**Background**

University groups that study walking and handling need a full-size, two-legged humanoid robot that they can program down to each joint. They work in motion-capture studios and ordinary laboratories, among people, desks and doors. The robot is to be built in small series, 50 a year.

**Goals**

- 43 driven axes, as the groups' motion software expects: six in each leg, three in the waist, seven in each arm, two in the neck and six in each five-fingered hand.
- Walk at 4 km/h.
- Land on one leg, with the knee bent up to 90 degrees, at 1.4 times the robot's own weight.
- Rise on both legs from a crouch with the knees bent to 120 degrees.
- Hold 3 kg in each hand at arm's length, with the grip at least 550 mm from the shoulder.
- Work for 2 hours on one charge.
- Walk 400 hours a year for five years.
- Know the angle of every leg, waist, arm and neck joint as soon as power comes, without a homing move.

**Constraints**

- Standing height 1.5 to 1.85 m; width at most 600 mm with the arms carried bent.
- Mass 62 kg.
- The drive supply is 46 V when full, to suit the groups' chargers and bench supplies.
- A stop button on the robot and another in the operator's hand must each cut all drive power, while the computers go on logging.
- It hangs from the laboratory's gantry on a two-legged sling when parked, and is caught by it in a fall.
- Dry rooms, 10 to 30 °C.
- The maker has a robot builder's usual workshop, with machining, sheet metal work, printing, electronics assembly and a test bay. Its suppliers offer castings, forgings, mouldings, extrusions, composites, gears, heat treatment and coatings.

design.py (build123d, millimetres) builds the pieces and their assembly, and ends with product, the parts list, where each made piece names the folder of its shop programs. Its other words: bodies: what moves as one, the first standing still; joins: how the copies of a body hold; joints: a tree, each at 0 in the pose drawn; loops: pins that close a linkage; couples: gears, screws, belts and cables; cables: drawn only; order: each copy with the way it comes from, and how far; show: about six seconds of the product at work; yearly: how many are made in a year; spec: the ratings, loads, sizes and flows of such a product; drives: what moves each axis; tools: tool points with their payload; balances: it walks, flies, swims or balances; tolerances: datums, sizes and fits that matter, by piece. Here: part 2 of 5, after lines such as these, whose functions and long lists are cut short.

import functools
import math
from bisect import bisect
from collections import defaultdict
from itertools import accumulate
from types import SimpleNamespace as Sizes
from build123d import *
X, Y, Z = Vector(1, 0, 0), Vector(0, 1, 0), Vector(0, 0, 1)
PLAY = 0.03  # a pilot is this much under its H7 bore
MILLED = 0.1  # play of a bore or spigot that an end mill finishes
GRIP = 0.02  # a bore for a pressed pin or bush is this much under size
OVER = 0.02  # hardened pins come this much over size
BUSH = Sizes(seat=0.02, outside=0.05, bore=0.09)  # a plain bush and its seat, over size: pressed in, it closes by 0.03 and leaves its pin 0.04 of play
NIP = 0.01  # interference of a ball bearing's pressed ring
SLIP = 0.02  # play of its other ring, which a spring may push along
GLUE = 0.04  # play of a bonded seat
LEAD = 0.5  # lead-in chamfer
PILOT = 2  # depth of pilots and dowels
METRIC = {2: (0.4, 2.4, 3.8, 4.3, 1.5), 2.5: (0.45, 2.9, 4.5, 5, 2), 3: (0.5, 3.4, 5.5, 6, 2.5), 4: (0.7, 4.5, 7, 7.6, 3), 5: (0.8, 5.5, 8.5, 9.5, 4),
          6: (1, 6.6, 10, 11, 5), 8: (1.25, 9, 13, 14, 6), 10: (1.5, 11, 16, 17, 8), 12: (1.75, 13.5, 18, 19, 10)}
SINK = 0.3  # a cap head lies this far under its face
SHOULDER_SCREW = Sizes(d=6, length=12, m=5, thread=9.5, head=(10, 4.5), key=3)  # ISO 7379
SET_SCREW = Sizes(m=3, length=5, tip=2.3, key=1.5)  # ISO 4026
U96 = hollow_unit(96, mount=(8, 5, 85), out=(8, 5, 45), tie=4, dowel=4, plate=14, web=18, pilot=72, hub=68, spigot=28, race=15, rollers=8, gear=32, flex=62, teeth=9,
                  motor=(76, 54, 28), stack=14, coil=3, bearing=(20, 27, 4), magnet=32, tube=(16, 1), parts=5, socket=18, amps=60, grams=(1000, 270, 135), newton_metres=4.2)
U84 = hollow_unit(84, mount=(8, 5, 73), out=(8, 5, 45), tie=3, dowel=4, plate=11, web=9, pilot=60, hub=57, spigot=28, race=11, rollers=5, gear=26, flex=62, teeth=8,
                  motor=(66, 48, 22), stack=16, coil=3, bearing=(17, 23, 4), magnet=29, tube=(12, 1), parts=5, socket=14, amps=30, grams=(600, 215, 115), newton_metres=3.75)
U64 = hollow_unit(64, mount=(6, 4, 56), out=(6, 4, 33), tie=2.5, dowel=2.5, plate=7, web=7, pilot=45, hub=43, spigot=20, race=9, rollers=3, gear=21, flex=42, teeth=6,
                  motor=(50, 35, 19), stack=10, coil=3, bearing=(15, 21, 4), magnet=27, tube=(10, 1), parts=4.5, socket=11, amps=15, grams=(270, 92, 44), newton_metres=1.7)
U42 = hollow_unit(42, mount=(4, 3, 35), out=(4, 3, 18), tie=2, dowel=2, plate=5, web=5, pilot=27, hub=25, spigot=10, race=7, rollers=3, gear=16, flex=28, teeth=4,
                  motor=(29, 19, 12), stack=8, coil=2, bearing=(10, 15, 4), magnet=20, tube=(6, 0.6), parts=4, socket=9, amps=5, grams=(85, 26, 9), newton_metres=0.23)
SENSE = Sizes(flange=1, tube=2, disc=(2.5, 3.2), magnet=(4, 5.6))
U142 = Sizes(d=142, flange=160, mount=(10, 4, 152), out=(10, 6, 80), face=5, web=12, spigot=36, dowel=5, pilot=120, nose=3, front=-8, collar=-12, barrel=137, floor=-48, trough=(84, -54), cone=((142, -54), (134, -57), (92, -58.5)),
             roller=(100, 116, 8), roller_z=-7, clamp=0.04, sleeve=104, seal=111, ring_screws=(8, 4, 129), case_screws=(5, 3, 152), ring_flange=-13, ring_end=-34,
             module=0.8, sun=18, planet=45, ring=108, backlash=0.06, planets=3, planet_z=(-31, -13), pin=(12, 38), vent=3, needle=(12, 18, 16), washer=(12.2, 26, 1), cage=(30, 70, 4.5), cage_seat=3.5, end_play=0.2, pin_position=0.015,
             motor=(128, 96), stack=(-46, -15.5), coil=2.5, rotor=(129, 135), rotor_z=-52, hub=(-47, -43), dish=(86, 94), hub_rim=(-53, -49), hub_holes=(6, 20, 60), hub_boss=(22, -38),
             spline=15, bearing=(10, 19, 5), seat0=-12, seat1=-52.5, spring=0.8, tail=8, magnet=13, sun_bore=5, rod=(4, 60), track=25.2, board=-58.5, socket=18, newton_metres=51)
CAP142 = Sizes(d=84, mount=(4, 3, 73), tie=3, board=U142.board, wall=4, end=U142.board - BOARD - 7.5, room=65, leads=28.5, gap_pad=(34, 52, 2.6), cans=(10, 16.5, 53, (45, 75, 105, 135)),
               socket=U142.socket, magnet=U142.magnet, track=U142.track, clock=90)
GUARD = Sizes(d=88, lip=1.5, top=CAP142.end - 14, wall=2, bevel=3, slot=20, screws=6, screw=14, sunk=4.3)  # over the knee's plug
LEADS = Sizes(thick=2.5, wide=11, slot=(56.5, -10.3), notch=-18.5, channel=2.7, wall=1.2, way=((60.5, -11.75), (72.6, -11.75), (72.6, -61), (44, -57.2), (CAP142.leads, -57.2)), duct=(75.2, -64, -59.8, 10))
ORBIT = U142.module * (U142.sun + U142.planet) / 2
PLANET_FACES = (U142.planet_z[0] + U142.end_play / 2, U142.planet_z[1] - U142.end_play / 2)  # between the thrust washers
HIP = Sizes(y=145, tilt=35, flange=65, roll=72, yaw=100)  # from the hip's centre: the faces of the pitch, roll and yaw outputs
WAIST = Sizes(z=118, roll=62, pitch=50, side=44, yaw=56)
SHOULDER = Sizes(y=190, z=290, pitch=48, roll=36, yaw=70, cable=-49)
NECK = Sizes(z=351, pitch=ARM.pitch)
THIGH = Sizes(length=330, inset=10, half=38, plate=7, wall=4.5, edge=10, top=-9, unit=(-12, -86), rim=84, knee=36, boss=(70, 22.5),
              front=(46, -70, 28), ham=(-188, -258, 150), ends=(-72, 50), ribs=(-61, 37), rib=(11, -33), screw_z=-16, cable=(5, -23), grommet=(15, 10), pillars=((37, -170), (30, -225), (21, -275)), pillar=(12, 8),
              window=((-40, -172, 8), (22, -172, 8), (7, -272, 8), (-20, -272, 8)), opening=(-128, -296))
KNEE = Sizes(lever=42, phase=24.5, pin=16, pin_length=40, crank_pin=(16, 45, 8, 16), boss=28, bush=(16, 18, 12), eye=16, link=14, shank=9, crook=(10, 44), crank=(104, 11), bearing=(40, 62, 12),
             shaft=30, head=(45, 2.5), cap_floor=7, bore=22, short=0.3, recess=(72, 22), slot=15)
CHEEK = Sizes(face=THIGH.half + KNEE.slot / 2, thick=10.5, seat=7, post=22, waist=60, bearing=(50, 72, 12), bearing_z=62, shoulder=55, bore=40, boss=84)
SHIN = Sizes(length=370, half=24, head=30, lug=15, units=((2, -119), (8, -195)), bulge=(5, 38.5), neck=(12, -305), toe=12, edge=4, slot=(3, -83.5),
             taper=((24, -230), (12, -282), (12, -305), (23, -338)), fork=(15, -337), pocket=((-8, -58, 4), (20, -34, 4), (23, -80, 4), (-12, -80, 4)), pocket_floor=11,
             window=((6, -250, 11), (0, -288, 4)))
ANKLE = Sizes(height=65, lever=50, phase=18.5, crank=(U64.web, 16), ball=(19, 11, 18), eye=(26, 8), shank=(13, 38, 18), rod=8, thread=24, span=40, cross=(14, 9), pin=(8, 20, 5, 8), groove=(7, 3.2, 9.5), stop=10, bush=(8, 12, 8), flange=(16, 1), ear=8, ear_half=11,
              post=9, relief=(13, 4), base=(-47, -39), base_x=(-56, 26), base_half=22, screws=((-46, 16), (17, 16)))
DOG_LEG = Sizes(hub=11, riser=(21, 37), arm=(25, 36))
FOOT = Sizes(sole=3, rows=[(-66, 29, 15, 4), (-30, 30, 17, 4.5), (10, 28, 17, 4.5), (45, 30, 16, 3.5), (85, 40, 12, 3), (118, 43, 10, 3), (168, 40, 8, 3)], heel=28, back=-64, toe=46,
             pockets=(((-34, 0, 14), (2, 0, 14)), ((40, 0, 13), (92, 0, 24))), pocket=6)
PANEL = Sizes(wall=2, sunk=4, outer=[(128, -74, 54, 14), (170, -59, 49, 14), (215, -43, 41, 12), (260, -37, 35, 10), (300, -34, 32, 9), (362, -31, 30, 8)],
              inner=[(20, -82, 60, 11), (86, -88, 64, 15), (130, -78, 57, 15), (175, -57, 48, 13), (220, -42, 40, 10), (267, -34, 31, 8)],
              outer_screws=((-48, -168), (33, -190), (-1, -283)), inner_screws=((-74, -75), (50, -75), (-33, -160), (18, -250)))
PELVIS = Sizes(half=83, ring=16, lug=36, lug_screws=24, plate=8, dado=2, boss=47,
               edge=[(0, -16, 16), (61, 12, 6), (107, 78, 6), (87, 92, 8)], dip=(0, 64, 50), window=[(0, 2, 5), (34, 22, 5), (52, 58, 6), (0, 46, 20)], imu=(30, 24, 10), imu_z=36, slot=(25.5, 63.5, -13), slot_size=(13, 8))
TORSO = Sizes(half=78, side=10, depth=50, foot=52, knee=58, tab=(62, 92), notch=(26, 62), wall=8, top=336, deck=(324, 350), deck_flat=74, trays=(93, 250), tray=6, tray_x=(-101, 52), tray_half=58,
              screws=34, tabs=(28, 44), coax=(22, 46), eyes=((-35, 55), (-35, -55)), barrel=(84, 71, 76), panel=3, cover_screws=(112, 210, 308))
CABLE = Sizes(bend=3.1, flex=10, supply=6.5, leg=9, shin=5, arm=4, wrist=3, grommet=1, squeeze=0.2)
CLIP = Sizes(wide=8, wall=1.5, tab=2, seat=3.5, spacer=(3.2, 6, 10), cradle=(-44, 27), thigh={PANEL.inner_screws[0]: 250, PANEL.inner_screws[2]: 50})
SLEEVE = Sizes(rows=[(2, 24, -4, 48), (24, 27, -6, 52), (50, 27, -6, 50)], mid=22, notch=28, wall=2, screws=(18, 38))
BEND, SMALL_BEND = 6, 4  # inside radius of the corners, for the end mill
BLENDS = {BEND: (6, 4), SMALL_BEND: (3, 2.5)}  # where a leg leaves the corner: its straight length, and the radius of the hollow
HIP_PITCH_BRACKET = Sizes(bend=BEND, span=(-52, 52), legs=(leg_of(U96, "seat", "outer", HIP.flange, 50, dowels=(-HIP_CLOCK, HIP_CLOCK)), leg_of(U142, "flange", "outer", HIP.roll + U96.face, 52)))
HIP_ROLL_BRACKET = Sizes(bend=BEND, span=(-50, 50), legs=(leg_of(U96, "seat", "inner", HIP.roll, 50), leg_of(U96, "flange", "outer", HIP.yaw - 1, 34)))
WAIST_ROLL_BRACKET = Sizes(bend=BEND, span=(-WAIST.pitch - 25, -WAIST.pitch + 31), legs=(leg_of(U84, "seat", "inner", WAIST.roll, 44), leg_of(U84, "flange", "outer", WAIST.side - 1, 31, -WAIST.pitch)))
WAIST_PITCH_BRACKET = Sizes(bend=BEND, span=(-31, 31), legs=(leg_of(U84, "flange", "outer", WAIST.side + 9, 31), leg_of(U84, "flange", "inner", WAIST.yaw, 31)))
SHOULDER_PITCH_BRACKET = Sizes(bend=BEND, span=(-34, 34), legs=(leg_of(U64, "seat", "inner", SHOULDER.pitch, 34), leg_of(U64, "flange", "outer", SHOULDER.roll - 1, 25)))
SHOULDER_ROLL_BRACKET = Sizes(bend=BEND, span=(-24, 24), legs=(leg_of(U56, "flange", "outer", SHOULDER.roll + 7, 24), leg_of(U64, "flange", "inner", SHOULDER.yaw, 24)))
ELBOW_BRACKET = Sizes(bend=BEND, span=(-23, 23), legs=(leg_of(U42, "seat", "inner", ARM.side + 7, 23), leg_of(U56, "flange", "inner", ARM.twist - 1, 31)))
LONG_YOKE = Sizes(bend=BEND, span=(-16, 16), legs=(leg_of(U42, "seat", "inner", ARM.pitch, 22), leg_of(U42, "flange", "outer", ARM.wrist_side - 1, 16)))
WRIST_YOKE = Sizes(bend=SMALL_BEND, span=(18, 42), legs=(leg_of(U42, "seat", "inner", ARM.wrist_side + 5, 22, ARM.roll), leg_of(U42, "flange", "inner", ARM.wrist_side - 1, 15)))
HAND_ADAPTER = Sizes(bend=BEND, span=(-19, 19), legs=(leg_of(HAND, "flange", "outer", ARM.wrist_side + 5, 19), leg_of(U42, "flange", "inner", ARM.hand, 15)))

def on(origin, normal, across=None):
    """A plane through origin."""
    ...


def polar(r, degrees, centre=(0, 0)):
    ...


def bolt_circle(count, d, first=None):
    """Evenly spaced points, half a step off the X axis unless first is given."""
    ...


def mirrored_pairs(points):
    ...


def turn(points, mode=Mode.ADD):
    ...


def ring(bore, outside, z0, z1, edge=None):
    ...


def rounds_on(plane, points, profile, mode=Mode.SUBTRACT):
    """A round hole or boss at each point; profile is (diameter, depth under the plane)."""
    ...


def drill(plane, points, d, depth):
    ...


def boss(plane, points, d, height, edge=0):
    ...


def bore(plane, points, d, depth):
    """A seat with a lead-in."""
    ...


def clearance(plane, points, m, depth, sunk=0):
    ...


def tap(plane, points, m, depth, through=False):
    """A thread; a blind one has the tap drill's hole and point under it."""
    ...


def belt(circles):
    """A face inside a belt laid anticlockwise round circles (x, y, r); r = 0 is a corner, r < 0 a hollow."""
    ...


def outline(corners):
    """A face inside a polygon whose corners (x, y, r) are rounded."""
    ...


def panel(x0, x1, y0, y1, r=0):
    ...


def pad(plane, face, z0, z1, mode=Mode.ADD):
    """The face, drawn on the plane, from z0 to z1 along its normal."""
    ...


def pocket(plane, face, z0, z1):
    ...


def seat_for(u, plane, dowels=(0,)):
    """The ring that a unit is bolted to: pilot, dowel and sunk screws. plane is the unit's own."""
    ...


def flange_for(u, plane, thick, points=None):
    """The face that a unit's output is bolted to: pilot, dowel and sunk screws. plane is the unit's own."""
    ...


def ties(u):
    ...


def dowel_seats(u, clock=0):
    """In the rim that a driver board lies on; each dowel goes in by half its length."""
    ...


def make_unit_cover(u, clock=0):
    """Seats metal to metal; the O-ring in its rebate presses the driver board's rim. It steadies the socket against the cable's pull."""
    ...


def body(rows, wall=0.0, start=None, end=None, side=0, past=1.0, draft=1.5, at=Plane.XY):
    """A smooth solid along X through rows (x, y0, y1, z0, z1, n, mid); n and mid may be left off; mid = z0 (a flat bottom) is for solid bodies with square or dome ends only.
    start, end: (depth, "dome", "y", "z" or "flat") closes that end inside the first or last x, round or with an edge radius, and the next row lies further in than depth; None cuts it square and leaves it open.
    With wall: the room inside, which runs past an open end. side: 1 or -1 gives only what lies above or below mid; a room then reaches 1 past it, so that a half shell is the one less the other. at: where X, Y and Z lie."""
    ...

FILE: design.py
# ================================================================ planetary unit, inside
def gear_points(teeth, tip, root, thinner, steps=2):
    """For each tooth, its rising and its falling involute flank; tip and root are in modules from the pitch circle."""
    m, pressure = U142.module, math.radians(20)
    pitch = m * teeth / 2
    base, outer, inner = pitch * math.cos(pressure), pitch + tip * m, pitch - root * m
    involute = lambda a: math.tan(a) - a
    half = lambda r: math.degrees((math.pi * m / 2 - thinner) / (2 * pitch) + involute(pressure) - involute(math.acos(min(base / r, 1))))
    radii = [max(base, inner) + (outer - max(base, inner)) * k / steps for k in range(steps + 1)]
    radii = [inner] * (inner < base) + radii
    return [([polar(r, k * 360 / teeth - half(r)) for r in radii], [polar(r, k * 360 / teeth + half(r)) for r in radii[::-1]]) for k in range(teeth)]


def gear_face(teeth, tip=1, root=1.25, thinner=U142.backlash):
    flanks = gear_points(teeth, tip, root, thinner)
    with BuildSketch() as sketch:
        with BuildLine():
            for (up, down), (following, _) in zip(flanks, flanks[1:] + flanks[:1]):
                ThreePointArc(*up[-3:])
                ThreePointArc(*down[:3])
                Line(up[-1], down[0])
                Line(down[-1], following[0])
                if len(up) > 3:
                    Line(*up[:2])
                    Line(*down[-2:])
        make_face()
    return sketch.sketch


RING_GAPS = dict(teeth=U142.ring, tip=1.25, root=0.9, thinner=-U142.backlash)
HUB_SPLINE = dict(teeth=U142.sun, tip=0.5, root=0.85, thinner=U142.backlash - 1.5 * GLUE)


def planet_places():
    return bolt_circle(U142.planets, 2 * ORBIT, 0)


def make_front_plate():
    """Seats the output bearing and its seal."""
    u, top = U142, U142.roller_z + U142.roller[2]
    with BuildPart() as part:
        turn([(u.seal, u.nose), (u.pilot - PLAY, u.nose, LEAD), (u.pilot - PLAY, 0), (u.flange, 0, LEAD), (u.flange, u.front, LEAD), (u.roller[1] - NIP, u.front, LEAD), (u.roller[1] - NIP, top), (u.seal, top)])
        clearance(Plane.XY, bolt_circle(u.mount[0], u.mount[2]), u.mount[1], -u.front)
        for count, m, circle in (u.ring_screws, u.case_screws):
            clearance(Plane.XY, bolt_circle(count, circle), m, -u.front, m + SINK)
    return part.part


def duct_half():
    return LEADS.wide / 2 + LEADS.wall


def make_rear_housing(trough=True):
    """Closes the motor, seats the sun's rear bearing and carries the driver; the rotor's rim runs in a trough. Both notches for the leads are open, so that these are laid in afterwards."""
    u, cap = U142, CAP142
    seat, stop = u.bearing[1] + SLIP, u.seat1 - u.spring
    with BuildPart() as part:
        turn([(u.barrel, u.front, LEAD), (u.flange, u.front, LEAD), (u.flange, u.collar, LEAD), (u.d - PLAY, u.collar), (u.d - PLAY, u.cone[0][1]), *u.cone[1:],
              (cap.room, u.board), (cap.room, stop - 1.2), (u.bearing[1] - 5, stop - 1.2), (u.bearing[1] - 5, stop), (seat, stop), (seat, u.floor, 0.3), (u.barrel, u.floor)])
        if trough:
            turn([u.trough, (u.barrel, u.trough[1]), (u.barrel, u.floor), (u.trough[0], u.floor)], Mode.SUBTRACT)
        clearance(Plane.XY.offset(u.front), bolt_circle(u.mount[0], u.mount[2]), u.mount[1], u.front - u.collar)
        tap(Plane.XY.offset(u.front), bolt_circle(u.case_screws[0], u.case_screws[2]), u.case_screws[1], u.front - u.collar, through=True)
        tap(Plane.XY.offset(u.board).reverse(), ties(cap), cap.tie, 2.4 * cap.tie)
        dowel_seats(cap, cap.clock)
        pocket(Plane.XY, panel(u.motor[0] / 2, u.flange, -duct_half() - MILLED, duct_half() + MILLED), LEADS.notch, u.front)
        pocket(Plane.XY, panel(cap.leads, cap.d, -LEADS.wide / 2, LEADS.wide / 2), u.board, u.board + LEADS.channel)
    return part.part


def make_lead_duct():
    """Bonded on the rear housing: holds the phase leads there, and shuts their notches."""
    u, wall, (rim, corner, end, bend) = U142, LEADS.wall, LEADS.duct
    inner, top = CAP142.d / 2 + MILLED, u.front - MILLED
    with BuildPart() as part:
        across(outline([(inner, end, 0), (rim, corner, bend), (rim, top, 0), (inner, top, 0)]), -duct_half(), duct_half())
        across(outline([(inner, end + wall, 0), (rim - wall, corner + wall, bend - wall), (rim - wall, top, 0), (inner, top, 0)]), -LEADS.wide / 2, LEADS.wide / 2, Mode.SUBTRACT)
        turn([(0, 0), (u.d, 0), *u.cone, (0, u.cone[-1][1])], Mode.SUBTRACT)
    return part.part


def can_places():
    """The bulk capacitors, on the half of the board that the bridge leaves."""
    return [polar(CAP142.cans[2] / 2, angle) for angle in CAP142.cans[3]]


def guard_screws():
    return bolt_circle(GUARD.screws, CAP142.mount[2], 0)


def make_driver_cap():
    """The bulk capacitors stand through it, which steadies them."""
    cap, outside = CAP142, Plane.XY.offset(CAP142.end).reverse()
    with BuildPart() as part:
        add(make_unit_cover(cap, cap.clock))
        drill(outside, [(-y, x) for x, y in can_places()], cap.cans[0] + 0.6, cap.wall)
        tap(outside, guard_screws(), cap.tie, 5.2)
    return part.part


def make_gap_pad():
    """Half a ring, over the bridge."""
    inside, outside, thick = CAP142.gap_pad
    with BuildPart() as part:
        ring(inside, outside, 0, thick)
        pocket(Plane.XY, panel(-outside, 0, -outside, outside), 0, thick)
    return part.part


def make_plug_guard():
    """A lid over the knee's plug, which takes a fall in its place; the cables come in from behind. It comes off with the unit left shut."""
    g, cap = GUARD, CAP142
    with BuildPart() as part:
        turn([(0, g.top), (g.d, g.top, g.bevel), (g.d, cap.end + g.lip), (cap.d + MILLED, cap.end + g.lip, 0.3), (cap.d + MILLED, cap.end), (cap.room, cap.end), (cap.room, g.top + g.wall), (0, g.top + g.wall)])
        clearance(Plane.XY.offset(g.top).reverse(), guard_screws(), cap.tie, cap.end - g.top, g.sunk)
        pocket(Plane.XY, panel(-g.slot / 2, g.slot / 2, 0, g.d), g.top + g.wall, 0)
    return part.part


def make_ring_gear(teeth=True):
    """Carries the stator on its outside. Its spigot is faced to suit the output bearing's width, so that it clamps the outer ring before the flange seats."""
    u = U142
    tips, spigot = u.module * (u.ring - 2 * RING_GAPS["root"]), u.roller_z + u.clamp
    with BuildPart() as part:
        turn([(u.seal, spigot), (u.roller[1] - PLAY, spigot, 0.3), (u.roller[1] - PLAY, u.front), (u.barrel - MILLED, u.front, LEAD), (u.barrel - MILLED, u.ring_flange, LEAD), (u.motor[1] + 3, u.ring_flange),
              (u.motor[1] + 3, u.stack[1]), (u.motor[1] - GLUE, u.stack[1]), (u.motor[1] - GLUE, u.ring_end, LEAD), (tips - 0.2, u.ring_end), (tips - 0.2, u.planet_z[1] + 0.5), (u.motor[1] - 5, u.planet_z[1] + 0.5), (u.motor[1] - 5, -10), (u.seal, -10)])
        tap(Plane.XY.offset(u.front), bolt_circle(u.ring_screws[0], u.ring_screws[2]), u.ring_screws[1], u.front - u.ring_flange, through=True)
        pocket(Plane.XY, panel(LEADS.slot[0], u.flange, -LEADS.wide / 2, LEADS.wide / 2, 3), u.ring_flange, LEADS.slot[1])
        if teeth:
            pocket(Plane.XY, gear_face(**RING_GAPS), u.ring_end, u.front)
    return part.part


def cage_face():
    return U142.planet_z[0] - U142.washer[2]


def pin_ends():
    """A planet pin stands on the floors of both its seats, and so sets the planets' end play."""
    return cage_face() - U142.cage_seat, cage_face() - U142.cage_seat + U142.pin[1]


def rod_seat():
    """How deep the encoder rod's seat goes under the carrier's rear face."""
    return U142.board + SENSE.tube + U142.rod[1] - U142.seat0


def make_carrier(rod=True):
    """The planet carrier, which is the output. A rod, pressed to the floor of the middle hole, brings its angle through the sun to the driver board."""
    u, seat = U142, U142.roller[0] + NIP
    with BuildPart() as part:
        turn([(0, u.face + PILOT), (u.spigot - PLAY, u.face + PILOT, LEAD), (u.spigot - PLAY, u.face), (seat, u.face, LEAD), (seat, u.roller_z), (u.sleeve, u.roller_z), (u.sleeve, -9.5), (u.cage[1] + 4, -9.5), (u.cage[1] + 4, u.seat0),
              (u.bearing[1] - NIP, u.seat0, 0.3), (u.bearing[1] - NIP, u.seat0 + u.bearing[2]), (u.bearing[1] - 3, u.seat0 + u.bearing[2]), (u.bearing[1] - 3, u.seat0 + u.bearing[2] + 2), (0, u.seat0 + u.bearing[2] + 2)])
        tap(Plane.XY.offset(u.face), bolt_circle(u.out[0], u.out[2]), u.out[1], 11)
        bore(Plane.XY.offset(u.seat0).reverse(), planet_places(), u.pin[0] - GRIP, pin_ends()[1] - u.seat0)
        drill(Plane.XY.offset(u.face), planet_places(), u.vent, u.face - u.seat0)
        drill(Plane.XY.offset(u.face), [(u.out[2] / 2, 0)], u.dowel - GRIP, u.face + 9.5)
        if rod:
            drill(Plane.XY.offset(u.seat0).reverse(), [(0, 0)], u.rod[0] - GRIP, rod_seat())
    return part.part


def make_carrier_cage():
    """Ties the planet pins' far ends."""
    inside, outside, thick = U142.cage
    with BuildPart() as part:
        ring(inside, outside, 0, thick, LEAD)
        bore(Plane.XY.offset(thick), planet_places(), U142.pin[0] - GRIP, U142.cage_seat)
        drill(Plane.XY.offset(thick), planet_places(), U142.vent, thick)
    return part.part


def make_seal_sleeve():
    """The seal runs on it. It is faced to stand proud of the carrier, so that the link clamps the output bearing's inner ring through it."""
    with BuildPart() as part:
        ring(U142.roller[0] - NIP, U142.sleeve, U142.roller_z + U142.roller[2] - U142.clamp, U142.face, 0.3)
    return part.part


def make_sun_gear(teeth=True):
    """Hollow. Its teeth run on, with their tips turned down, as the spline for the rotor hub, which stops on the step. Its nose slides into the pilot bearing, so that no ball feels a press."""
    u = U142
    d, pilot, land, tip = u.bearing[0] + NIP, u.bearing[0] - SLIP, u.bearing[0] + 2, u.module * (u.sun + 2)
    nose, (tail, shoulder), z0, z1 = u.seat0 + u.bearing[2] + 0.5, (u.board + z for z in SENSE.magnet), u.hub[0], u.seat0 - 0.5
    with BuildPart() as part:
        turn([(0, nose), (pilot, nose, LEAD), (pilot, u.seat0), (land, u.seat0), (land, z1), (land if teeth else tip, z1 - 1e-3 * teeth), (land if teeth else tip, z0 + 1e-3 * teeth), (land, z0),
              (land, u.seat1 + u.bearing[2]), (d, u.seat1 + u.bearing[2]), (d, shoulder, 0.3), (u.tail - GLUE, shoulder), (u.tail - GLUE, tail, 0.3), (0, tail)])
        if teeth:
            pad(Plane.XY, gear_face(u.sun), z0, z1)
        drill(Plane.XY.offset(nose), [(0, 0)], u.sun_bore, nose - tail)
        turn([(u.spline, z0), (2 * tip, z0), (2 * tip, u.hub_boss[1]), (u.spline, u.hub_boss[1])], Mode.SUBTRACT)
    return part.part


def make_planet(teeth=True):
    u = U142
    with BuildPart() as part:
        if teeth:
            pad(Plane.XY, gear_face(u.planet), *PLANET_FACES)
        else:
            ring(0, u.module * (u.planet + 2), *PLANET_FACES)
        bore(Plane.XY.offset(PLANET_FACES[1]), [(0, 0)], u.needle[1] - GRIP, u.planet_z[1] - u.planet_z[0])
    return part.part


def make_rotor_hub(teeth=True):
    """A spoked disc between the magnet ring, which stands on its rim's shoulder, and the sun. It is dished into the stator's bore."""
    u, (z0, z1), (boss_d, top) = U142, U142.hub, U142.hub_boss
    (inside, outside), (rim0, rim1), (count, size, circle) = u.dish, u.hub_rim, u.hub_holes
    hole = u.module * (u.sun - 2 * HUB_SPLINE["root"]) - 0.2
    with BuildPart() as part:
        turn([(hole, z0), (inside, z0), (inside, rim0), (u.rotor[1] - 1, rim0), (u.rotor[1] - 1, u.rotor_z), (u.rotor[0] - GLUE, u.rotor_z), (u.rotor[0] - GLUE, rim1, LEAD),
              (outside, rim1), (outside, z1, LEAD), (boss_d, z1), (boss_d, top, LEAD), (hole, top)])
        drill(Plane.XY.offset(z1), bolt_circle(count, circle), size, z1 - z0)
        if teeth:
            pocket(Plane.XY, gear_face(**HUB_SPLINE), z0, 0)
    return part.part


def make_big_stator():
    """A 36-slot stack with its windings."""
    (outside, inside), (z0, z1) = U142.motor, U142.stack
    with BuildPart() as part:
        ring(inside, outside, z0, z1)
        ring(inside + 5, outside - 5, z0 - U142.coil, z1 + U142.coil - 0.5)
        drill(Plane.XY.offset(z1), bolt_circle(36, outside), 2, z1 - z0)
        pad(Plane.XY, panel(LEADS.slot[0] + 1, LEADS.way[0][0], 1.5 - LEADS.wide / 2, LEADS.wide / 2 - 1.5), z1 + 1, LEADS.slot[1] - 0.2)
    return part.part


def make_roller_ring(outer):
    """A ring of the crossed-roller output bearing."""
    d, outside, width = U142.roller
    part_at, far = (d + outside) / 2 + 0.1 * outer, outside if outer else d
    with BuildPart() as part:
        turn([(far, 0), (part_at, 0), (part_at, width / 2 - 1.5), (part_at + 3, width / 2), (part_at, width / 2 + 1.5), (part_at, width), (far, width)])
    return part.part


def make_pin(d, length):
    """A dowel pin, or a capacitor's can."""
    with BuildPart() as part:
        turn([(0, 0), (d, 0, d / 20), (d, length, d / 20), (0, length)])
    return part.part


# ================================================================ brackets
SIDE, FRONT = on((0, 0, 0), -Y, X), on((0, 0, 0), X, Y)  # sketches in (x, z) and in (y, z)


def across(face, y0, y1, mode=Mode.ADD):
    """A side view, from y0 to y1."""
    pad(SIDE, face, -max(y0, y1), -min(y0, y1), mode)


def port(bracket, k):
    """The plane of the unit on a bracket's first leg (in XY) or second leg (in YZ)."""
    leg, along, inward = bracket.legs[k], (X, Z)[k], (Z, X)[k]
    off = leg.u.face if leg.role == "flange" else 0
    centre = along * leg.reach + Y * leg.at
    return on(centre - inward * off, inward, along) if leg.side == "outer" else on(centre + inward * (leg.thick + off), -inward, along)


def leg_outline(bracket, k):
    """A leg's round end, blended into the corner."""
    leg, (y0, y1), (neck, hollow) = bracket.legs[k], bracket.span, BLENDS[bracket.bend]
    corner = bracket.legs[1 - k].thick + neck

    def blend(y, out):
        over = out * (leg.at - y) + leg.radius
        return [] if abs(over) < 1e-6 else [(corner, y + hollow * out, -hollow)] if over > 0 else [(corner, y - 8 * out, 8)]

    return belt([(0, y0, 0), *blend(y0, -1), (leg.reach, leg.at, leg.radius), *blend(y1, 1), (0, y1, 0)])


def bracket_body(bracket):
    """Two legs at right angles, each with the holes for its unit."""
    (a, b), bend, far = bracket.legs, bracket.bend, 200
    with BuildPart() as part:
        pad(Plane.XY, leg_outline(bracket, 0), 0, a.thick + bend)
        pad(on((0, 0, 0), -X, Z), leg_outline(bracket, 1), -b.thick - bend, 0)
        across(outline([(0, 0, bend + min(a.thick, b.thick)), (far, 0, 0), (far, a.thick, 0), (b.thick, a.thick, bend), (b.thick, far, 0), (0, far, 0)]), -far, far, Mode.INTERSECT)
        for k, leg in enumerate(bracket.legs):
            if leg.role == "seat":
                seat_for(leg.u, port(bracket, k), leg.dowels)
            elif leg.role:
                flange_for(leg.u, port(bracket, k), leg.thick)
    return part.part


def mirrored(piece):
    return mirror(piece, Plane.XZ)


def make_hip_pitch_bracket():
    return bracket_body(HIP_PITCH_BRACKET)


def make_hip_roll_bracket():
    return bracket_body(HIP_ROLL_BRACKET)


def make_waist_roll_bracket():
    return bracket_body(WAIST_ROLL_BRACKET)


def make_waist_pitch_bracket():
    return bracket_body(WAIST_PITCH_BRACKET)


def cap_screw_planes():
    """Where the shoulder cap is screwed to the rim of the bracket's seat."""
    seat = SHOULDER_PITCH_BRACKET.legs[0]
    return [on((seat.reach - 11, k * seat.radius, seat.thick / 2), k * Y) for k in (1, -1)]


def make_shoulder_pitch_bracket():
    with BuildPart() as part:
        add(bracket_body(SHOULDER_PITCH_BRACKET))
        for plane in cap_screw_planes():
            tap(plane, [(0, 0)], 3, 5)
    return part.part


def arm_cable_plane():
    return on((0, 0, SHOULDER.yaw + SHOULDER.cable), -X)


def make_grommet(d, bore_d, thick):
    """For a hole d in a wall that lies under z = 0."""
    wall = CABLE.grommet
    with BuildPart() as part:
        turn([(bore_d, -thick), (d, -thick), (d, 0), (d + 3 * wall, 0), (d + 3 * wall, wall), (bore_d, wall)])
    return part.part


def make_round_grommet(thick):
    return make_grommet(2 * CABLE.arm, 2 * (CABLE.arm - CABLE.grommet), thick)


def clip_eye(d):
    return Vector(CLIP.seat + CLIP.wall + d / 2, 0, CLIP.wall + d / 2)


def make_cable_clip(d):
    """A P-clip, shut round a cable d that runs along Y. It lies on z = 0, with its screw on Z."""
    c, eye = CLIP, clip_eye(d)
    with BuildPart() as part:
        pad(Plane.XY, belt([(0, 0, c.wide / 2), (eye.X, -c.wide / 2, 0), (eye.X, c.wide / 2, 0)]), 0, c.tab)
        boss(SIDE.offset(-c.wide / 2), [(eye.X, eye.Z)], d + 2 * c.wall, c.wide)
        drill(SIDE.offset(c.wide / 2), [(eye.X, eye.Z)], d, c.wide)
        clearance(Plane.XY.offset(c.tab), [(0, 0)], 3, c.tab)
    return part.part


def make_shoulder_roll_bracket():
    with BuildPart() as part:
        add(bracket_body(SHOULDER_ROLL_BRACKET))
        bore(arm_cable_plane(), [(0, 0)], 2 * CABLE.arm, SHOULDER_ROLL_BRACKET.legs[1].thick)  # the cable's way
    return part.part


def make_elbow_bracket():
    with BuildPart() as part:
        add(bracket_body(ELBOW_BRACKET))
        pocket(FRONT, panel(-11, 11, 24, 84, 9), 0, 3)  # a recess, for weight
    return part.part


def make_long_yoke():
    """The forearm's bone; the neck has the same."""
    with BuildPart() as part:
        add(bracket_body(LONG_YOKE))
        tap(Plane.XY.reverse(), [(x, 0) for x in SLEEVE.screws], 3, U42.plate, through=True)
    return part.part


def make_left_wrist_yoke():
    return bracket_body(WRIST_YOKE)


def make_right_wrist_yoke():
    return mirrored(make_left_wrist_yoke())


def make_hand_adapter():
    return bracket_body(HAND_ADAPTER)


# ================================================================ pelvis
def hip_plane(k=1):
    """The plane of a hip pitch unit in the pelvis; its output points out and down."""
    c, s = polar(1, HIP.tilt)
    axis = Vector(0, k * c, -s)
    return on(Vector(0, k * HIP.y, 0) - axis * (HIP.flange + U142.face), axis, (0, k * s, c))


def lug_screws():
    """In the front view."""
    return [tuple(hip_plane(k).from_local_coords((t, 0, U142.collar - PELVIS.ring / 2)))[1:] for k in (1, -1) for t in (PELVIS.lug_screws, -PELVIS.lug_screws)]


def make_hip_ring():
    """The hip pitch unit slides into it; its lugs sit in the pelvis plates."""
    u, lug, half = U142, PELVIS.lug, PELVIS.half
    top, r = u.collar, u.flange / 2
    with BuildPart() as part:
        pad(Plane.XY, belt([(0, 0, r), (lug - 5, half - 5, 5), (5 - lug, half - 5, 5), (0, 0, r), (5 - lug, 5 - half, 5), (lug - 5, 5 - half, 5)]), top - PELVIS.ring + MILLED, top)
        bore(Plane.XY.offset(top), [(0, 0)], u.d + MILLED, PELVIS.ring)
        pocket(Plane.XY, panel(0, LEADS.duct[0] + 1, -duct_half() - 2, duct_half() + 2, 3), top - PELVIS.ring, top)  # for the unit's lead duct
        tap(Plane.XY.offset(top), bolt_circle(u.mount[0], u.mount[2]), u.mount[1], 10)
        for k in (1, -1):
            tap(on((0, k * half, top - PELVIS.ring / 2), k * Y), [(PELVIS.lug_screws, 0), (-PELVIS.lug_screws, 0)], 5, 10)
    return part.part


def pelvis_plate(k, face):
    """The plate in front (k = 1) or behind, with a groove for each ring."""
    inner = PELVIS.half - PELVIS.dado
    pad(FRONT, face, *sorted((k * inner, k * (inner + PELVIS.plate))))
    for side in (1, -1):
        pocket(hip_plane(side), panel(-U142.flange / 2, U142.flange / 2, -PELVIS.half, PELVIS.half), U142.collar - PELVIS.ring, U142.collar)
    clearance(on((k * (inner + PELVIS.plate), 0, 0), k * X, k * Y), lug_screws(), 5, PELVIS.plate)


def about_z(half):
    """Corners (y, z, r) and their images across the upright."""
    return half + [(-y, z, r) for y, z, r in half[::-1] if y]


def make_pelvis_front():
    inner = PELVIS.half - PELVIS.dado
    with BuildPart() as part:
        pelvis_plate(1, outline(about_z(PELVIS.edge + [PELVIS.dip])))
        pocket(FRONT, outline(about_z(PELVIS.window)), inner + 3, inner + PELVIS.plate)
    return part.part


def waist_roll_plane():
    return on((-WAIST.roll - U84.face, 0, WAIST.z), X, Z)


def imu_screws():
    return [(k * (PELVIS.imu[0] / 2 + 4), PELVIS.imu_z) for k in (1, -1)]


def slot_plane(k):
    """Where the cables of leg k pass the rear plate."""
    y, z, angle = PELVIS.slot
    return on((PELVIS.dado - PELVIS.half - PELVIS.plate, k * y, z), X, Vector(0, *polar(1, k * angle)))


def cable_slot(wider):
    length, radius = PELVIS.slot_size
    return belt([(k * length / 2, 0, radius + wider) for k in (-1, 1)])


def slot_holes():
    """The leg's branch comes in by the inner hole, and goes on to the hip roll by the outer one."""
    return [(k * PELVIS.slot_size[0] / 2, 0) for k in (-1, 1)]


def make_slot_grommet():
    """A split strain relief: the slot squeezes it on both cables."""
    with BuildPart() as part:
        pad(Plane.XY, cable_slot(CABLE.grommet + CABLE.squeeze), 0, PELVIS.plate)
        pad(Plane.XY, cable_slot(2.5 * CABLE.grommet), -CABLE.grommet, 0)
        drill(Plane.XY.offset(PELVIS.plate), slot_holes(), CABLE.leg, PELVIS.plate + CABLE.grommet)
    return part.part


def make_pelvis_back():
    """With a cup for the waist roll unit."""
    back, seat = PELVIS.dado - PELVIS.half - PELVIS.plate, waist_roll_plane()
    with BuildPart() as part:
        pelvis_plate(-1, outline(about_z(PELVIS.edge + [(56, 104, 20), (44, WAIST.z + PELVIS.boss + 3, 44)])))
        boss(on((back, 0, WAIST.z), X), [(0, 0)], 2 * PELVIS.boss, seat.origin.X + U84.plate - back)
        bore(on((back, 0, WAIST.z), -X), [(0, 0)], U84.d + 1, seat.origin.X - back)
        seat_for(U84, seat)
        for k in (1, -1):
            pocket(slot_plane(k), cable_slot(CABLE.grommet), 0, PELVIS.plate)
        tap(on((back, 0, 0), -X, -Y), imu_screws(), 3, PELVIS.plate, through=True)
    return part.part


def make_eared_box(length, width, height):
    """A boxed unit with a screw ear at each end of its length."""
    with BuildPart() as part:
        pad(Plane.XY, panel(-length / 2, length / 2, -width / 2, width / 2, 3), 0, height)
        pad(Plane.XY, panel(-length / 2 - 8, length / 2 + 8, -5, 5, 4), 0, 2)
        clearance(Plane.XY.offset(2), [(k * (length / 2 + 4), 0) for k in (1, -1)], 3, 2)
    return part.part


# ================================================================ thigh and knee
def knee_unit_plane():
    return on((THIGH.unit[0], THIGH.half, THIGH.unit[1]), -Y, Z)


def flank(k, y):
    """The plane at y on side k, for holes given as (x, z); see on_flank."""
    return on((0, k * y, 0), k * Y, X)


def on_flank(k, points):
    return [(x, -k * z) for x, z in points]


def thigh_outline(inset=0):
    t = THIGH
    return belt([(t.ends[1] - 1.3 * inset, t.top, 0), (t.ends[0] + 1.1 * inset, t.top, 0), (*t.unit, U142.d / 2 if inset else t.rim), (*t.ham[:2], -t.ham[2] - inset), (0, -t.length, t.knee - inset), (*t.front[:2], t.front[2] - inset)])


def rib_screws():
    """Fitted shoulders, in reamed holes, take the hip's torques in shear."""
    return [(x, THIGH.screw_z) for x in THIGH.ribs]

def thigh_half(k):
    """The outer (k = 1) or inner half, from the thigh's middle plane."""
    t, floor, knee = THIGH, THIGH.half - THIGH.plate, [(0, -THIGH.length)]
    with BuildPart() as part:
        across(thigh_outline(), 0, k * t.half)
        rim = part.faces().sort_by(Axis.Y)[-(k > 0)].edges()
        fillet([e for e in rim if e.center().Z < t.top - 1 and (e.center().X > 0 or e.center().Z < -t.length)], t.edge)
        across(thigh_outline(t.wall), 0, k * floor, Mode.SUBTRACT)
        across(outline([(-120, t.opening[0], 0), (-120, -400, 0), (60, -400, 0), (60, t.opening[1], 0), (0, t.opening[1], 0), (0, t.opening[0], 0)]), 0, k * floor, Mode.SUBTRACT)
        across(outline(list(t.window)), 0, k * t.half, Mode.SUBTRACT)
        inside = flank(-k, -floor)
        boss(inside, on_flank(-k, t.pillars), t.pillar[0], floor)
        boss(inside, on_flank(-k, knee), t.boss[0], floor - t.boss[1])
        bore(flank(-k, -t.boss[1]), on_flank(-k, knee), KNEE.bearing[1] - NIP, KNEE.bearing[2])
        drill(flank(k, t.half), on_flank(k, knee), KNEE.bearing[1] - 4, t.half)
        bore(flank(k, t.half), on_flank(k, rib_screws()), SHOULDER_SCREW.d, t.plate)
        tap(flank(k, t.half), on_flank(k, PANEL.outer_screws if k > 0 else PANEL.inner_screws), 3, t.plate, through=True)
        if k > 0:
            bore(flank(k, t.half), on_flank(k, [t.unit]), U142.pilot + MILLED, t.plate)
            tap(knee_unit_plane().reverse(), bolt_circle(U142.mount[0], U142.mount[2]), U142.mount[1], t.plate)
            boss(flank(-k, 0), on_flank(-k, t.pillars), t.pillar[1] - 2 * PLAY, PILOT, 0.3)
            tap(flank(-k, PILOT), on_flank(-k, t.pillars), 4, 12)
            across(panel(-t.rim - 12, t.ribs[0], t.cable[1] - t.grommet[0] / 2 - 3, t.top), 0, t.cable[0] + t.grommet[0] / 2 + 3, Mode.SUBTRACT)
        else:
            seat = CHEEK.bearing_z - t.half
            boss(inside, on_flank(-k, [t.unit]), CHEEK.boss, floor - seat)
            bore(flank(-k, -seat), on_flank(-k, [t.unit]), CHEEK.bearing[1] - NIP, CHEEK.bearing[2])
            drill(flank(k, t.half), on_flank(k, [t.unit]), CHEEK.bearing[1] - 5, t.half)
            bore(flank(-k, 0), on_flank(-k, t.pillars), t.pillar[1], PILOT + 0.5)
            clearance(flank(k, t.half), on_flank(k, t.pillars), 4, t.half, t.half - 10)
    return part.part


def make_left_outer_thigh():
    return thigh_half(1)


def make_left_inner_thigh():
    return thigh_half(-1)


def make_right_outer_thigh():
    return mirrored(thigh_half(1))


def make_right_inner_thigh():
    return mirrored(thigh_half(-1))


def thigh_yaw_plane():
    return on((0, THIGH.inset, U96.face), -Z, X)


def thigh_cable_plane():
    """The leg's cable leaves through the rear rib, over all that the crank sweeps."""
    return on((THIGH.ribs[0] + THIGH.rib[0] / 2, *THIGH.cable), X)


def thigh_clip_planes():
    """The knee cable's clips stand on spacers in the wells of the inner panel's screws."""
    return [on((x, -THIGH.half - PANEL.sunk - CLIP.spacer[2], z), -Y, X.rotate(Axis.Y, -angle)) for (x, z), angle in CLIP.thigh.items()]


def make_left_thigh_cap():
    """Bolted to the hip yaw output; both halves are screwed to its ribs."""
    t, floor, s = THIGH, THIGH.half - THIGH.plate, SHOULDER_SCREW
    fitted = s.length - t.plate + 0.5
    with BuildPart() as part:
        pad(Plane.XY, outline([(t.ends[0], 1 - t.half, 6), (t.ends[1] - 2, 1 - t.half, 14), (t.ends[1] - 2, t.half - 1, 14), (t.ends[0], t.half - 1, 6)]), t.top, 0)
        for x, foot in zip(t.ribs, (t.rib[1], t.screw_z - 8)):
            pad(Plane.XY, panel(x - t.rib[0] / 2, x + t.rib[0] / 2, -floor, floor), foot, t.top)
        flange_for(U96, thigh_yaw_plane(), -t.top)
        drill(thigh_cable_plane(), [(0, 0)], t.grommet[0], t.rib[0])
        for k in (1, -1):
            drill(flank(k, floor), on_flank(k, rib_screws()), s.d, fitted)
            tap(flank(k, floor - fitted), on_flank(k, rib_screws()), s.m, s.thread + 1)
    return part.part


def make_right_thigh_cap():
    return mirrored(make_left_thigh_cap())


def thigh_panel(k, rows, points, ends):
    """A crowned shell on the thigh's outer (k = 1) or inner flank."""
    at = on((0, k * THIGH.half, 0), k * Y, -Z)
    rows = [(s, *sorted((-k * x0, -k * x1)), -crown, crown, 3, 0) for s, x0, x1, crown in rows]
    skin, room = (body(rows, wall, side=1, at=at, **ends) for wall in (0, PANEL.wall))
    with BuildPart() as inside:
        add(room)
        drill(flank(k, THIGH.half + 20), on_flank(k, points), 10, 22)
        if k > 0:
            drill(flank(k, THIGH.half + 20), on_flank(k, [THIGH.unit]), U142.flange + 2 + 2 * PANEL.wall, 22)
    with BuildPart() as part:
        add(skin)
        add(inside.part, mode=Mode.SUBTRACT)
        rounds_on(flank(k, THIGH.half + 20), on_flank(k, points), [(6.6, 0), (6.6, 20 - PANEL.sunk), (3.5, 20 - PANEL.sunk), (3.5, 22)])
        if k > 0:
            drill(flank(k, THIGH.half + 20), on_flank(k, [THIGH.unit]), U142.flange + 2, 22)
    return part.part


@functools.cache
def make_left_outer_panel():
    return thigh_panel(1, PANEL.outer, PANEL.outer_screws, dict(end=(30, "dome")))


@functools.cache
def make_left_inner_panel():
    return thigh_panel(-1, PANEL.inner, PANEL.inner_screws, dict(start=(52, "dome"), end=(18, "dome")))


def make_right_outer_panel():
    return mirrored(make_left_outer_panel())


def make_right_inner_panel():
    return mirrored(make_left_inner_panel())


def crank_posts():
    """The crank's pin, and the post opposite."""
    return [(0, KNEE.lever), (0, -U142.out[2] / 2)]


def crank_screws():
    """Pin and post stand in the places of two screws."""
    return [p for p in bolt_circle(U142.out[0], U142.out[2]) if min(math.dist(p, q) for q in crank_posts()) > KNEE.eye]


def make_knee_crank():
    """Drawn on its unit's plane, with the pin on the Y axis. The pin stands on its seat's floor."""
    u, c, (d, thick), (pin, post) = U142, CHEEK, KNEE.crank, crank_posts()
    top, spigot = THIGH.half - KNEE.slot / 2, c.seat - 0.5
    with BuildPart() as part:
        pad(Plane.XY, belt([(0, 0, d / 2), (*pin, KNEE.boss / 2 + 1)]), u.face, u.face + thick)
        boss(Plane.XY.offset(u.face), [pin], KNEE.boss, top - u.face)
        boss(Plane.XY.offset(u.face), [post], c.post, c.face - u.face)
        boss(Plane.XY.offset(c.face), [post], KNEE.pin, spigot, LEAD)
        flange_for(u, Plane.XY, thick, crank_screws())
        bore(Plane.XY.offset(top), [pin], KNEE.pin - GRIP, top - (c.face + c.seat - KNEE.crank_pin[1]))
        drill(Plane.XY.offset(top), [pin], u.vent, top - u.face)
        tap(Plane.XY.offset(c.face + spigot), [post], KNEE.crank_pin[2], KNEE.crank_pin[3])
    return part.part


def make_crank_cheek(milled=True):
    """Screwed to the ends of pin and post; turned as a disc, and then milled."""
    c, (pin, post) = CHEEK, crank_posts()
    top, journal, end = c.face + c.thick, c.bearing[0] - NIP, c.bearing_z + c.bearing[2]
    with BuildPart() as part:
        turn([(c.bore, c.face), (2 * KNEE.lever + KNEE.boss + 2, c.face), (2 * KNEE.lever + KNEE.boss + 2, top), (c.shoulder, top), (c.shoulder, c.bearing_z), (journal, c.bearing_z), (journal, end, 1), (c.bore, end)])
        if milled:
            pad(Plane.XY, belt([(*pin, KNEE.boss / 2), (0, 0, c.waist / 2), (*post, KNEE.boss / 2), (0, 0, c.waist / 2)]), c.face, end, Mode.INTERSECT)
            bore(Plane.XY.offset(c.face).reverse(), [(x, -y) for x, y in (pin, post)], KNEE.pin + OVER + PLAY, c.seat)
            clearance(Plane.XY.offset(top), [pin, post], KNEE.crank_pin[2], c.thick)
    return part.part


def make_pull_dowel(d, length, m, thread):
    """ISO 8735; its tapped end, by which it is drawn out again, is z = 0."""
    with BuildPart() as part:
        add(Pos(0, 0, -length) * make_pin(d + OVER, length))
        drill(Plane.XY, [(0, 0)], m, thread)
    return part.part


def link_length():
    return math.dist(THIGH.unit, (0, -THIGH.length))


def make_knee_link():
    """Crooked to clear the knee shaft; its upper eye is the origin."""
    k, length = KNEE, link_length()
    crook, level, eye = -k.crook[0], k.crook[1] - length, k.eye
    with BuildPart() as part:
        across(belt([(0, 0, eye), (-k.shank - 22, -28, -20), (crook, level, k.shank), (0, -length, eye), (crook + k.shank + 20, level, -20), (k.shank + 19, -30, -20)]), -k.link / 2, k.link / 2)
        bore(flank(1, k.link / 2), on_flank(1, [(0, 0), (0, -length)]), k.bush[1] + BUSH.seat, k.link)
    return part.part


def make_knee_bush():
    d, outside, length = KNEE.bush
    with BuildPart() as part:
        ring(d + BUSH.bore, outside + BUSH.outside, 0, length, 0.3)
    return part.part


def knee_grip():
    """Half the width over the knee's two bearings."""
    return THIGH.boss[1] + KNEE.bearing[2]


def knee_shaft_end():
    """It stays short of the cap's floor."""
    return knee_grip() + KNEE.head[1] - KNEE.cap_floor - KNEE.short


def make_knee_shaft():
    """Thin where the link passes it. Its journal is a little shorter than the bearing, so that the head clamps the inner ring on the shin."""
    k, (head, high), half = KNEE, KNEE.head, knee_grip()
    d, journal, shoulder, end = k.shaft - NIP, k.bearing[0] - NIP, -THIGH.boss[1] - k.short, knee_shaft_end()
    with BuildPart() as part:
        turn([(k.bore, -half - high, LEAD), (head, -half - high, LEAD), (head, -half), (journal, -half), (journal, shoulder, LEAD), (d, shoulder), (d, end, LEAD), (0, end), (0, half - 14), (k.bore, half - 14)])
        tap(Plane.XY.offset(half), [(0, 0)], 8, 14, through=True)
    return part.part


def make_knee_cap():
    """A cup over the shaft's end: the other bearing's journal, whose flange clamps the inner rings and the shin. Its floor bears the screw's whole preload."""
    k, (head, high) = KNEE, KNEE.head
    rim, floor = k.short - k.bearing[2], high - k.cap_floor
    with BuildPart() as part:
        turn([(METRIC[8][1], high), (head, high, LEAD), (head, 0), (k.bearing[0] - NIP, 0), (k.bearing[0] - NIP, rim, LEAD), (k.shaft, rim, LEAD), (k.shaft, floor), (METRIC[8][1], floor)])
    return part.part


# ================================================================ shin, ankle and foot
def knee_pin():
    """The link's lower pin in the shin, as (x, z); the crank lies the same way."""
    lean = math.degrees(math.atan2(-THIGH.unit[0], THIGH.length + THIGH.unit[1]))
    return polar(KNEE.lever, -90 - KNEE.phase + lean)


def ankle_unit_plane(n):
    """The upper unit's output points out (n = 0), the lower one's in."""
    k = 1 - 2 * n
    return on((SHIN.units[n][0], k * (SHIN.half - U64.plate), SHIN.units[n][1]), k * Y, -X)


@functools.cache
def make_left_shin():
    s, ankle, (neck, level) = SHIN, [(0, -SHIN.length)], SHIN.neck
    upper, lower = ((s.bulge[0], z, s.bulge[1]) for _, z in s.units)
    flanks = [(s.half, 60, 0), *((y, z, 40) for y, z in s.taper), (s.taper[-1][0], -s.length - 30, 0)]
    with BuildPart() as part:
        across(belt([(0, 0, s.head), (*knee_pin(), s.lug), (-62, -72, -38), upper, lower, (-neck - 170, level, -170), (0, -s.length, s.toe), (neck + 190, level - 12, -190), lower, upper]), -s.half - 1, s.half + 1)
        pad(FRONT, outline(about_z(flanks)), -100, 100, Mode.INTERSECT)
        walls = [f for f in part.faces() if abs(f.normal_at().Y) < 1e-3]
        fillet([e for f in walls for e in f.edges() if abs(e.tangent_at(0.5).Y) < 0.9], s.edge)
        pocket(FRONT, panel(-KNEE.slot / 2, KNEE.slot / 2, s.slot[1], 60, KNEE.slot / 2 - 1), -60, s.slot[0])
        pocket(FRONT, panel(-s.fork[0], s.fork[0], -s.length - 30, s.fork[1], 8), -40, 40)
        for k in (1, -1):
            across(belt([(0, 0, KNEE.recess[0] / 2), (*knee_pin(), s.lug + 1)]), k * KNEE.recess[1], k * s.half, Mode.SUBTRACT)  # clears the thigh's bearing seat, and takes in the pin's lug
            boss(flank(k, KNEE.recess[1]), [(0, 0)], KNEE.head[0], THIGH.boss[1] - KNEE.recess[1])
            across(outline(list(s.pocket)), k * s.pocket_floor, k * s.half, Mode.SUBTRACT)
        bore(flank(1, THIGH.boss[1]), [(0, 0)], KNEE.shaft, 2 * THIGH.boss[1])
        across(belt(list(s.window)), -s.half, s.half, Mode.SUBTRACT)
        bore(flank(1, KNEE.recess[1]), on_flank(1, [knee_pin()]), KNEE.pin - GRIP, KNEE.recess[1] + KNEE.pin_length / 2)  # the pin stops on its floor
        drill(flank(1, s.half), on_flank(1, [knee_pin()]), KNEE.pin - 4, 2 * s.half)
        drill(flank(1, s.half), on_flank(1, ankle), ANKLE.bush[1] + BUSH.seat, 2 * s.half)
        for n in (0, 1):
            plane, deep = ankle_unit_plane(n), 2 * s.half - U64.plate
            drill(plane.offset(-deep).reverse(), [(0, 0)], U64.d + 0.6, deep)
            seat_for(U64, plane)
    return part.part


def make_right_shin():
    return mirrored(make_left_shin())


def make_ankle_crank():
    """Drawn on its unit's plane."""
    u, (thick, eye), pin = U64, ANKLE.crank, [(ANKLE.lever, 0)]
    with BuildPart() as part:
        pad(Plane.XY, belt([(0, 0, u.hub / 2 + 1), (*pin[0], ANKLE.post)]), u.face, u.face + thick)
        boss(Plane.XY.offset(u.face), pin, 2 * ANKLE.post - 2, eye)
        flange_for(u, Plane.XY, thick)
        tap(Plane.XY.offset(u.face + eye), pin, 8, eye, through=True)
    return part.part


def make_upper_ankle_crank():
    """Drawn on its unit's plane. Its riser stays behind the folded thigh, and its arm reaches over the panel."""
    u, thick, half, (near, far), (under, top), pin = U64, DOG_LEG.hub, ANKLE.post, DOG_LEG.riser, DOG_LEG.arm, [(ANKLE.lever, 0)]
    with BuildPart() as part:
        pad(Plane.XY, belt([(0, 0, u.hub / 2 + 1), (far, -half, 0), (far, half, 0)]), u.face, u.face + thick)
        pad(Plane.XY, belt([(near, half, 0), (near, -half, 0), (*pin[0], half)]), u.face, u.face + top)
        pocket(Plane.XY, panel(far, 2 * ANKLE.lever, -u.hub, u.hub), u.face, u.face + under)
        flange_for(u, Plane.XY, thick)
        tap(Plane.XY.offset(u.face + top), pin, 8, top - under, through=True)
    return part.part


def heel_pin(n):
    """The ball of rod n on the foot."""
    x, z = polar(ANKLE.lever, 180 - ANKLE.phase)
    return Vector(x, (1 - 2 * n) * ANKLE.span, z)


def crank_pin(n, angle):
    """The ball of rod n on its crank, which is turned about Y by angle from pointing back."""
    x, z = polar(ANKLE.lever, 180 - angle, SHIN.units[n])
    return Vector(x, (1 - 2 * n) * (SHIN.half + 1 + (DOG_LEG.arm[1], ANKLE.crank[1])[n] + ANKLE.ball[2] / 2), z)


def rod_centres(n):
    return round((crank_pin(n, ANKLE.phase) - heel_pin(n) + Z * SHIN.length).length)


def rod_inset():
    """From a ball's centre to the rod's end."""
    return ANKLE.shank[1] - ANKLE.shank[2] + 4


def ankle_rod(n):
    """Screwed into both rod ends, and locked by nuts."""
    inset = rod_inset()
    with BuildPart() as part:
        turn([(0, inset), (ANKLE.rod, inset, LEAD), (ANKLE.rod, rod_centres(n) - inset, LEAD), (0, rod_centres(n) - inset)])
    return part.part


def make_long_ankle_rod():
    return ankle_rod(0)


def make_short_ankle_rod():
    return ankle_rod(1)


def make_rod_end_eye():
    """The bolt lies along Y, the shank points up."""
    (d, width), (shank, length, thread) = ANKLE.eye, ANKLE.shank
    with BuildPart() as part:
        turn([(0, d / 2 - 2), (width - 1, d / 2 - 2), (shank, d / 2 + 6), (shank, length), (8, length), (8, length - thread), (0, length - thread)])
        across(panel(-d / 2, d / 2, -d / 2, d / 2, d / 2 - 0.01), -width / 2, width / 2)
        Sphere(ANKLE.ball[0] / 2 + 0.05, mode=Mode.SUBTRACT)
    return part.part


def make_rod_end_ball():
    """With necks for 30 degrees of tilt."""
    d, neck, width = ANKLE.ball
    with BuildPart() as part:
        Sphere(d / 2)
        ring(0, neck, -d / 2, d / 2)
        drill(Plane.XY.offset(d), [(0, 0)], 8.05, 2 * d)
        pad(Plane.XY, panel(-d, d, -d, d), -width / 2, width / 2, Mode.INTERSECT)
    return part.part


def make_thin_nut(m, flats, high):
    """ISO 4035."""
    with BuildPart() as part:
        with BuildSketch():
            RegularPolygon(flats / 2, 6, major_radius=False)
            Circle(m / 2, mode=Mode.SUBTRACT)
        extrude(amount=high)
    return part.part


def make_ankle_cross():
    """Each pair of pins is pressed into one hole, reamed under size, down to the stop pin that stands in the middle. A set screw locks each pin by its groove."""
    half, high = ANKLE.cross
    with BuildPart() as part:
        pad(Plane.XY, panel(-half, half, -half, half, 7), -high, high)
        bore(Plane.XY.offset(high), [(0, 0)], ANKLE.stop - GRIP, 2 * high)
        for axis in (X, -X, Y, -Y):
            bore(on(axis * half, axis), [(0, 0)], ANKLE.pin[0] - GRIP, half)
        tap(Plane.XY.offset(high), bolt_circle(4, 2 * ANKLE.groove[2], 0), SET_SCREW.m, high, through=True)
    return part.part


def make_ankle_pin():
    (d, length, *_), (floor, wide, at) = ANKLE.pin, ANKLE.groove
    z = at - ANKLE.stop / 2 - length
    with BuildPart() as part:
        add(make_pull_dowel(*ANKLE.pin))
        turn([(floor, z - wide / 2), (2 * d, z - wide / 2), (2 * d, z + wide / 2), (floor, z + wide / 2)], Mode.SUBTRACT)
    return part.part


def make_flanged_bush():
    """Its flange stands on z = 0."""
    (d, outside, length), (flange, thick) = ANKLE.bush, ANKLE.flange
    with BuildPart() as part:
        turn([(d + BUSH.bore, 0.05), (flange, 0.05), (flange, thick), (outside + BUSH.outside, thick), (outside + BUSH.outside, thick + length, LEAD), (d + BUSH.bore, thick + length, 0.3)])
    return part.part


def make_ankle_fork():
    """Stands on the foot: two ears for the roll pins, and behind them the post for the rods."""
    a, (z0, z1), (x0, x1) = ANKLE, ANKLE.base, ANKLE.base_x
    gap, (px, _, pz) = a.cross[0] + a.flange[1], heel_pin(0)
    ear, post = gap + a.ear, a.span - a.ball[2] / 2
    with BuildPart() as part:
        across(outline([(x0, z1, 0), (x1, z1, 0), (ear, -14, 20), (ear, 10, 2), (gap, 10, 2), (gap, -26, 6), (-gap, -26, 6), (-gap, 10, 2), (-ear, 10, 2), (-ear, -14, 4), (px + a.post, -14, 4),
                        (px + a.post, pz, 0), (px - a.post, pz, 0)]), -a.ear_half, a.ear_half)
        across(panel(x0, x1, z0, z1), -a.base_half, a.base_half)
        boss(flank(1, a.relief[1] - post), on_flank(1, [(px, pz)]), 2 * a.post, 2 * (post - a.relief[1]))
        boss(flank(1, -post), on_flank(1, [(px, pz)]), a.relief[0], 2 * post)  # stepped, so that the rod ends can tilt
        across(outline([(-48, -33, 3), (-20, -33, 3), (-22, -20, 3), (-48, -20, 3)]), -post, post, Mode.SUBTRACT)
        drill(on((-ear, 0, 0), -X), [(0, 0)], a.bush[1] + BUSH.seat, 2 * ear + 2)
        drill(on((x0 - 5, 0, 0), -X), [(0, 0)], 14, -ear - x0)
        tap(flank(1, post), on_flank(1, [(px, pz)]), 8, 2 * post, through=True)
        tap(Plane.XY.offset(z1), mirrored_pairs(a.screws), 5, z1 - z0, through=True)
    return part.part


@functools.cache
def foot_body():
    z = FOOT.sole - ANKLE.height
    return body([(x, -half, half, z - high, z + high, n, z) for x, half, high, n in FOOT.rows], side=1, start=(FOOT.heel, "z"), end=(FOOT.toe, "z")).split(Plane.YZ.offset(FOOT.back))


def make_foot():
    z0, z1 = FOOT.sole - ANKLE.height, ANKLE.base[0]
    with BuildPart() as part:
        add(foot_body())
        pocket(Plane.XY, panel(-100, 200, -60, 60), z1, 0)
        for circles in FOOT.pockets:
            pocket(Plane.XY, belt(list(circles)), z0, z0 + FOOT.pocket)
        clearance(Plane.XY.offset(z0).reverse(), mirrored_pairs(ANKLE.screws), 5, z1 - z0, 6)
    return part.part


def make_sole():
    with BuildPart() as part:
        extrude(Face(min(foot_body().faces(), key=lambda f: f.bounding_box().max.Z).outer_wire()), FOOT.sole, dir=-Z)
        drill(Plane.XY.offset(FOOT.sole - ANKLE.height), mirrored_pairs(ANKLE.screws), 10, FOOT.sole)  # the screws come out without peeling it off
    return part.part


# ================================================================ torso
def waist_yaw_plane():
    return on((0, 0, U84.face), -Z, X)


def side_screws(z):
    return [(TORSO.screws, z), (-TORSO.screws, z)]


def cradle_clip_plane():
    return on((*CLIP.cradle, U84.face), Z, Y)


def make_cradle():
    """The torso's floor, on the waist yaw unit."""
    t, floor = TORSO, U84.face
    half = [(t.foot, floor - U84.plate, 14), (t.half, t.knee, 14), (t.half, t.tab[1], 0), (t.half - t.wall, t.tab[1], 0), (t.half - t.wall, t.knee + 2, BEND), (t.foot - 5, floor, BEND)]
    with BuildPart() as part:
        pad(FRONT, outline(about_z(half)), -t.depth, t.depth)
        across(panel(-t.notch[0], t.notch[0], t.notch[1], t.top, 10), -t.half, t.half, Mode.SUBTRACT)
        seat_for(U84, waist_yaw_plane())
        tap(Plane.XY.offset(floor), mirrored_pairs([CLIP.cradle]), 3, U84.plate, through=True)
        for k in (1, -1):
            tap(flank(k, t.half), on_flank(k, tab_screws()), 5, t.wall, through=True)
    return part.part


def tab_screws():
    return side_screws(TORSO.tab[0] + 10) + side_screws(TORSO.tab[1] - 7)


def tray_screws():
    return [p for z in TORSO.trays for p in side_screws(z + TORSO.tray / 2)]


def barrel_screws():
    return [(x, z + SHOULDER.z) for x, z in bolt_circle(6, TORSO.barrel[2], 0)]


def make_side_frame():
    """Its inner face is y = 0; both sides are alike."""
    t, outside = TORSO, flank(1, TORSO.side)
    with BuildPart() as part:
        across(panel(-t.depth, t.depth, t.tab[0], t.top, 6), 0, t.side)
        for z0, z1 in ((106, 168), (176, 240)):
            across(panel(12 - t.depth, t.depth - 12, z0, z1, 10), 3, t.side, Mode.SUBTRACT)
            for x in (-18, 0, 18):
                across(panel(x - 3, x + 3, z0 + 14, z1 - 14, 2.99), 0, 3, Mode.SUBTRACT)
        drill(outside, on_flank(1, [(0, SHOULDER.z)]), U64.d + 3, t.side)
        clearance(outside, on_flank(1, tab_screws()), 5, t.side, 5 + SINK)
        clearance(outside, on_flank(1, tray_screws()), 3, t.side, 3 + SINK)
        clearance(outside, on_flank(1, side_screws(t.deck[0] + 5)), 4, t.side, 4 + SINK)
        clearance(flank(-1, 0), on_flank(-1, barrel_screws()), 3, t.side, 3 + SINK)
        for k in (1, -1):
            tap(on((k * t.depth, t.side / 2, 0), k * X, Z), [(z, 0) for z in t.cover_screws], 3, 7)
    return part.part


def make_shoulder_barrel():
    """Drawn on its unit's plane; its spigot sits in the side frame."""
    base, neck, circle = TORSO.barrel
    z = TORSO.half + TORSO.side - (SHOULDER.y - SHOULDER.pitch - U64.face)
    with BuildPart() as part:
        turn([(U64.pilot, 0), (U64.pilot, U64.plate), (neck, U64.plate, 1.5), (neck, z + 30), (base, z + 12), (base, z), (U64.d + 3 - PLAY, z), (U64.d + 3 - PLAY, z - PILOT, 0.3), (U64.d + 0.6, z - PILOT), (U64.d + 0.6, 0)])
        seat_for(U64, Plane.XY)
        tap(Plane.XY.offset(z).reverse(), bolt_circle(6, circle, 0), 3, 8)
    return part.part


def neck_yaw_plane():
    return on((0, 0, NECK.z - U42.face), Z, X)
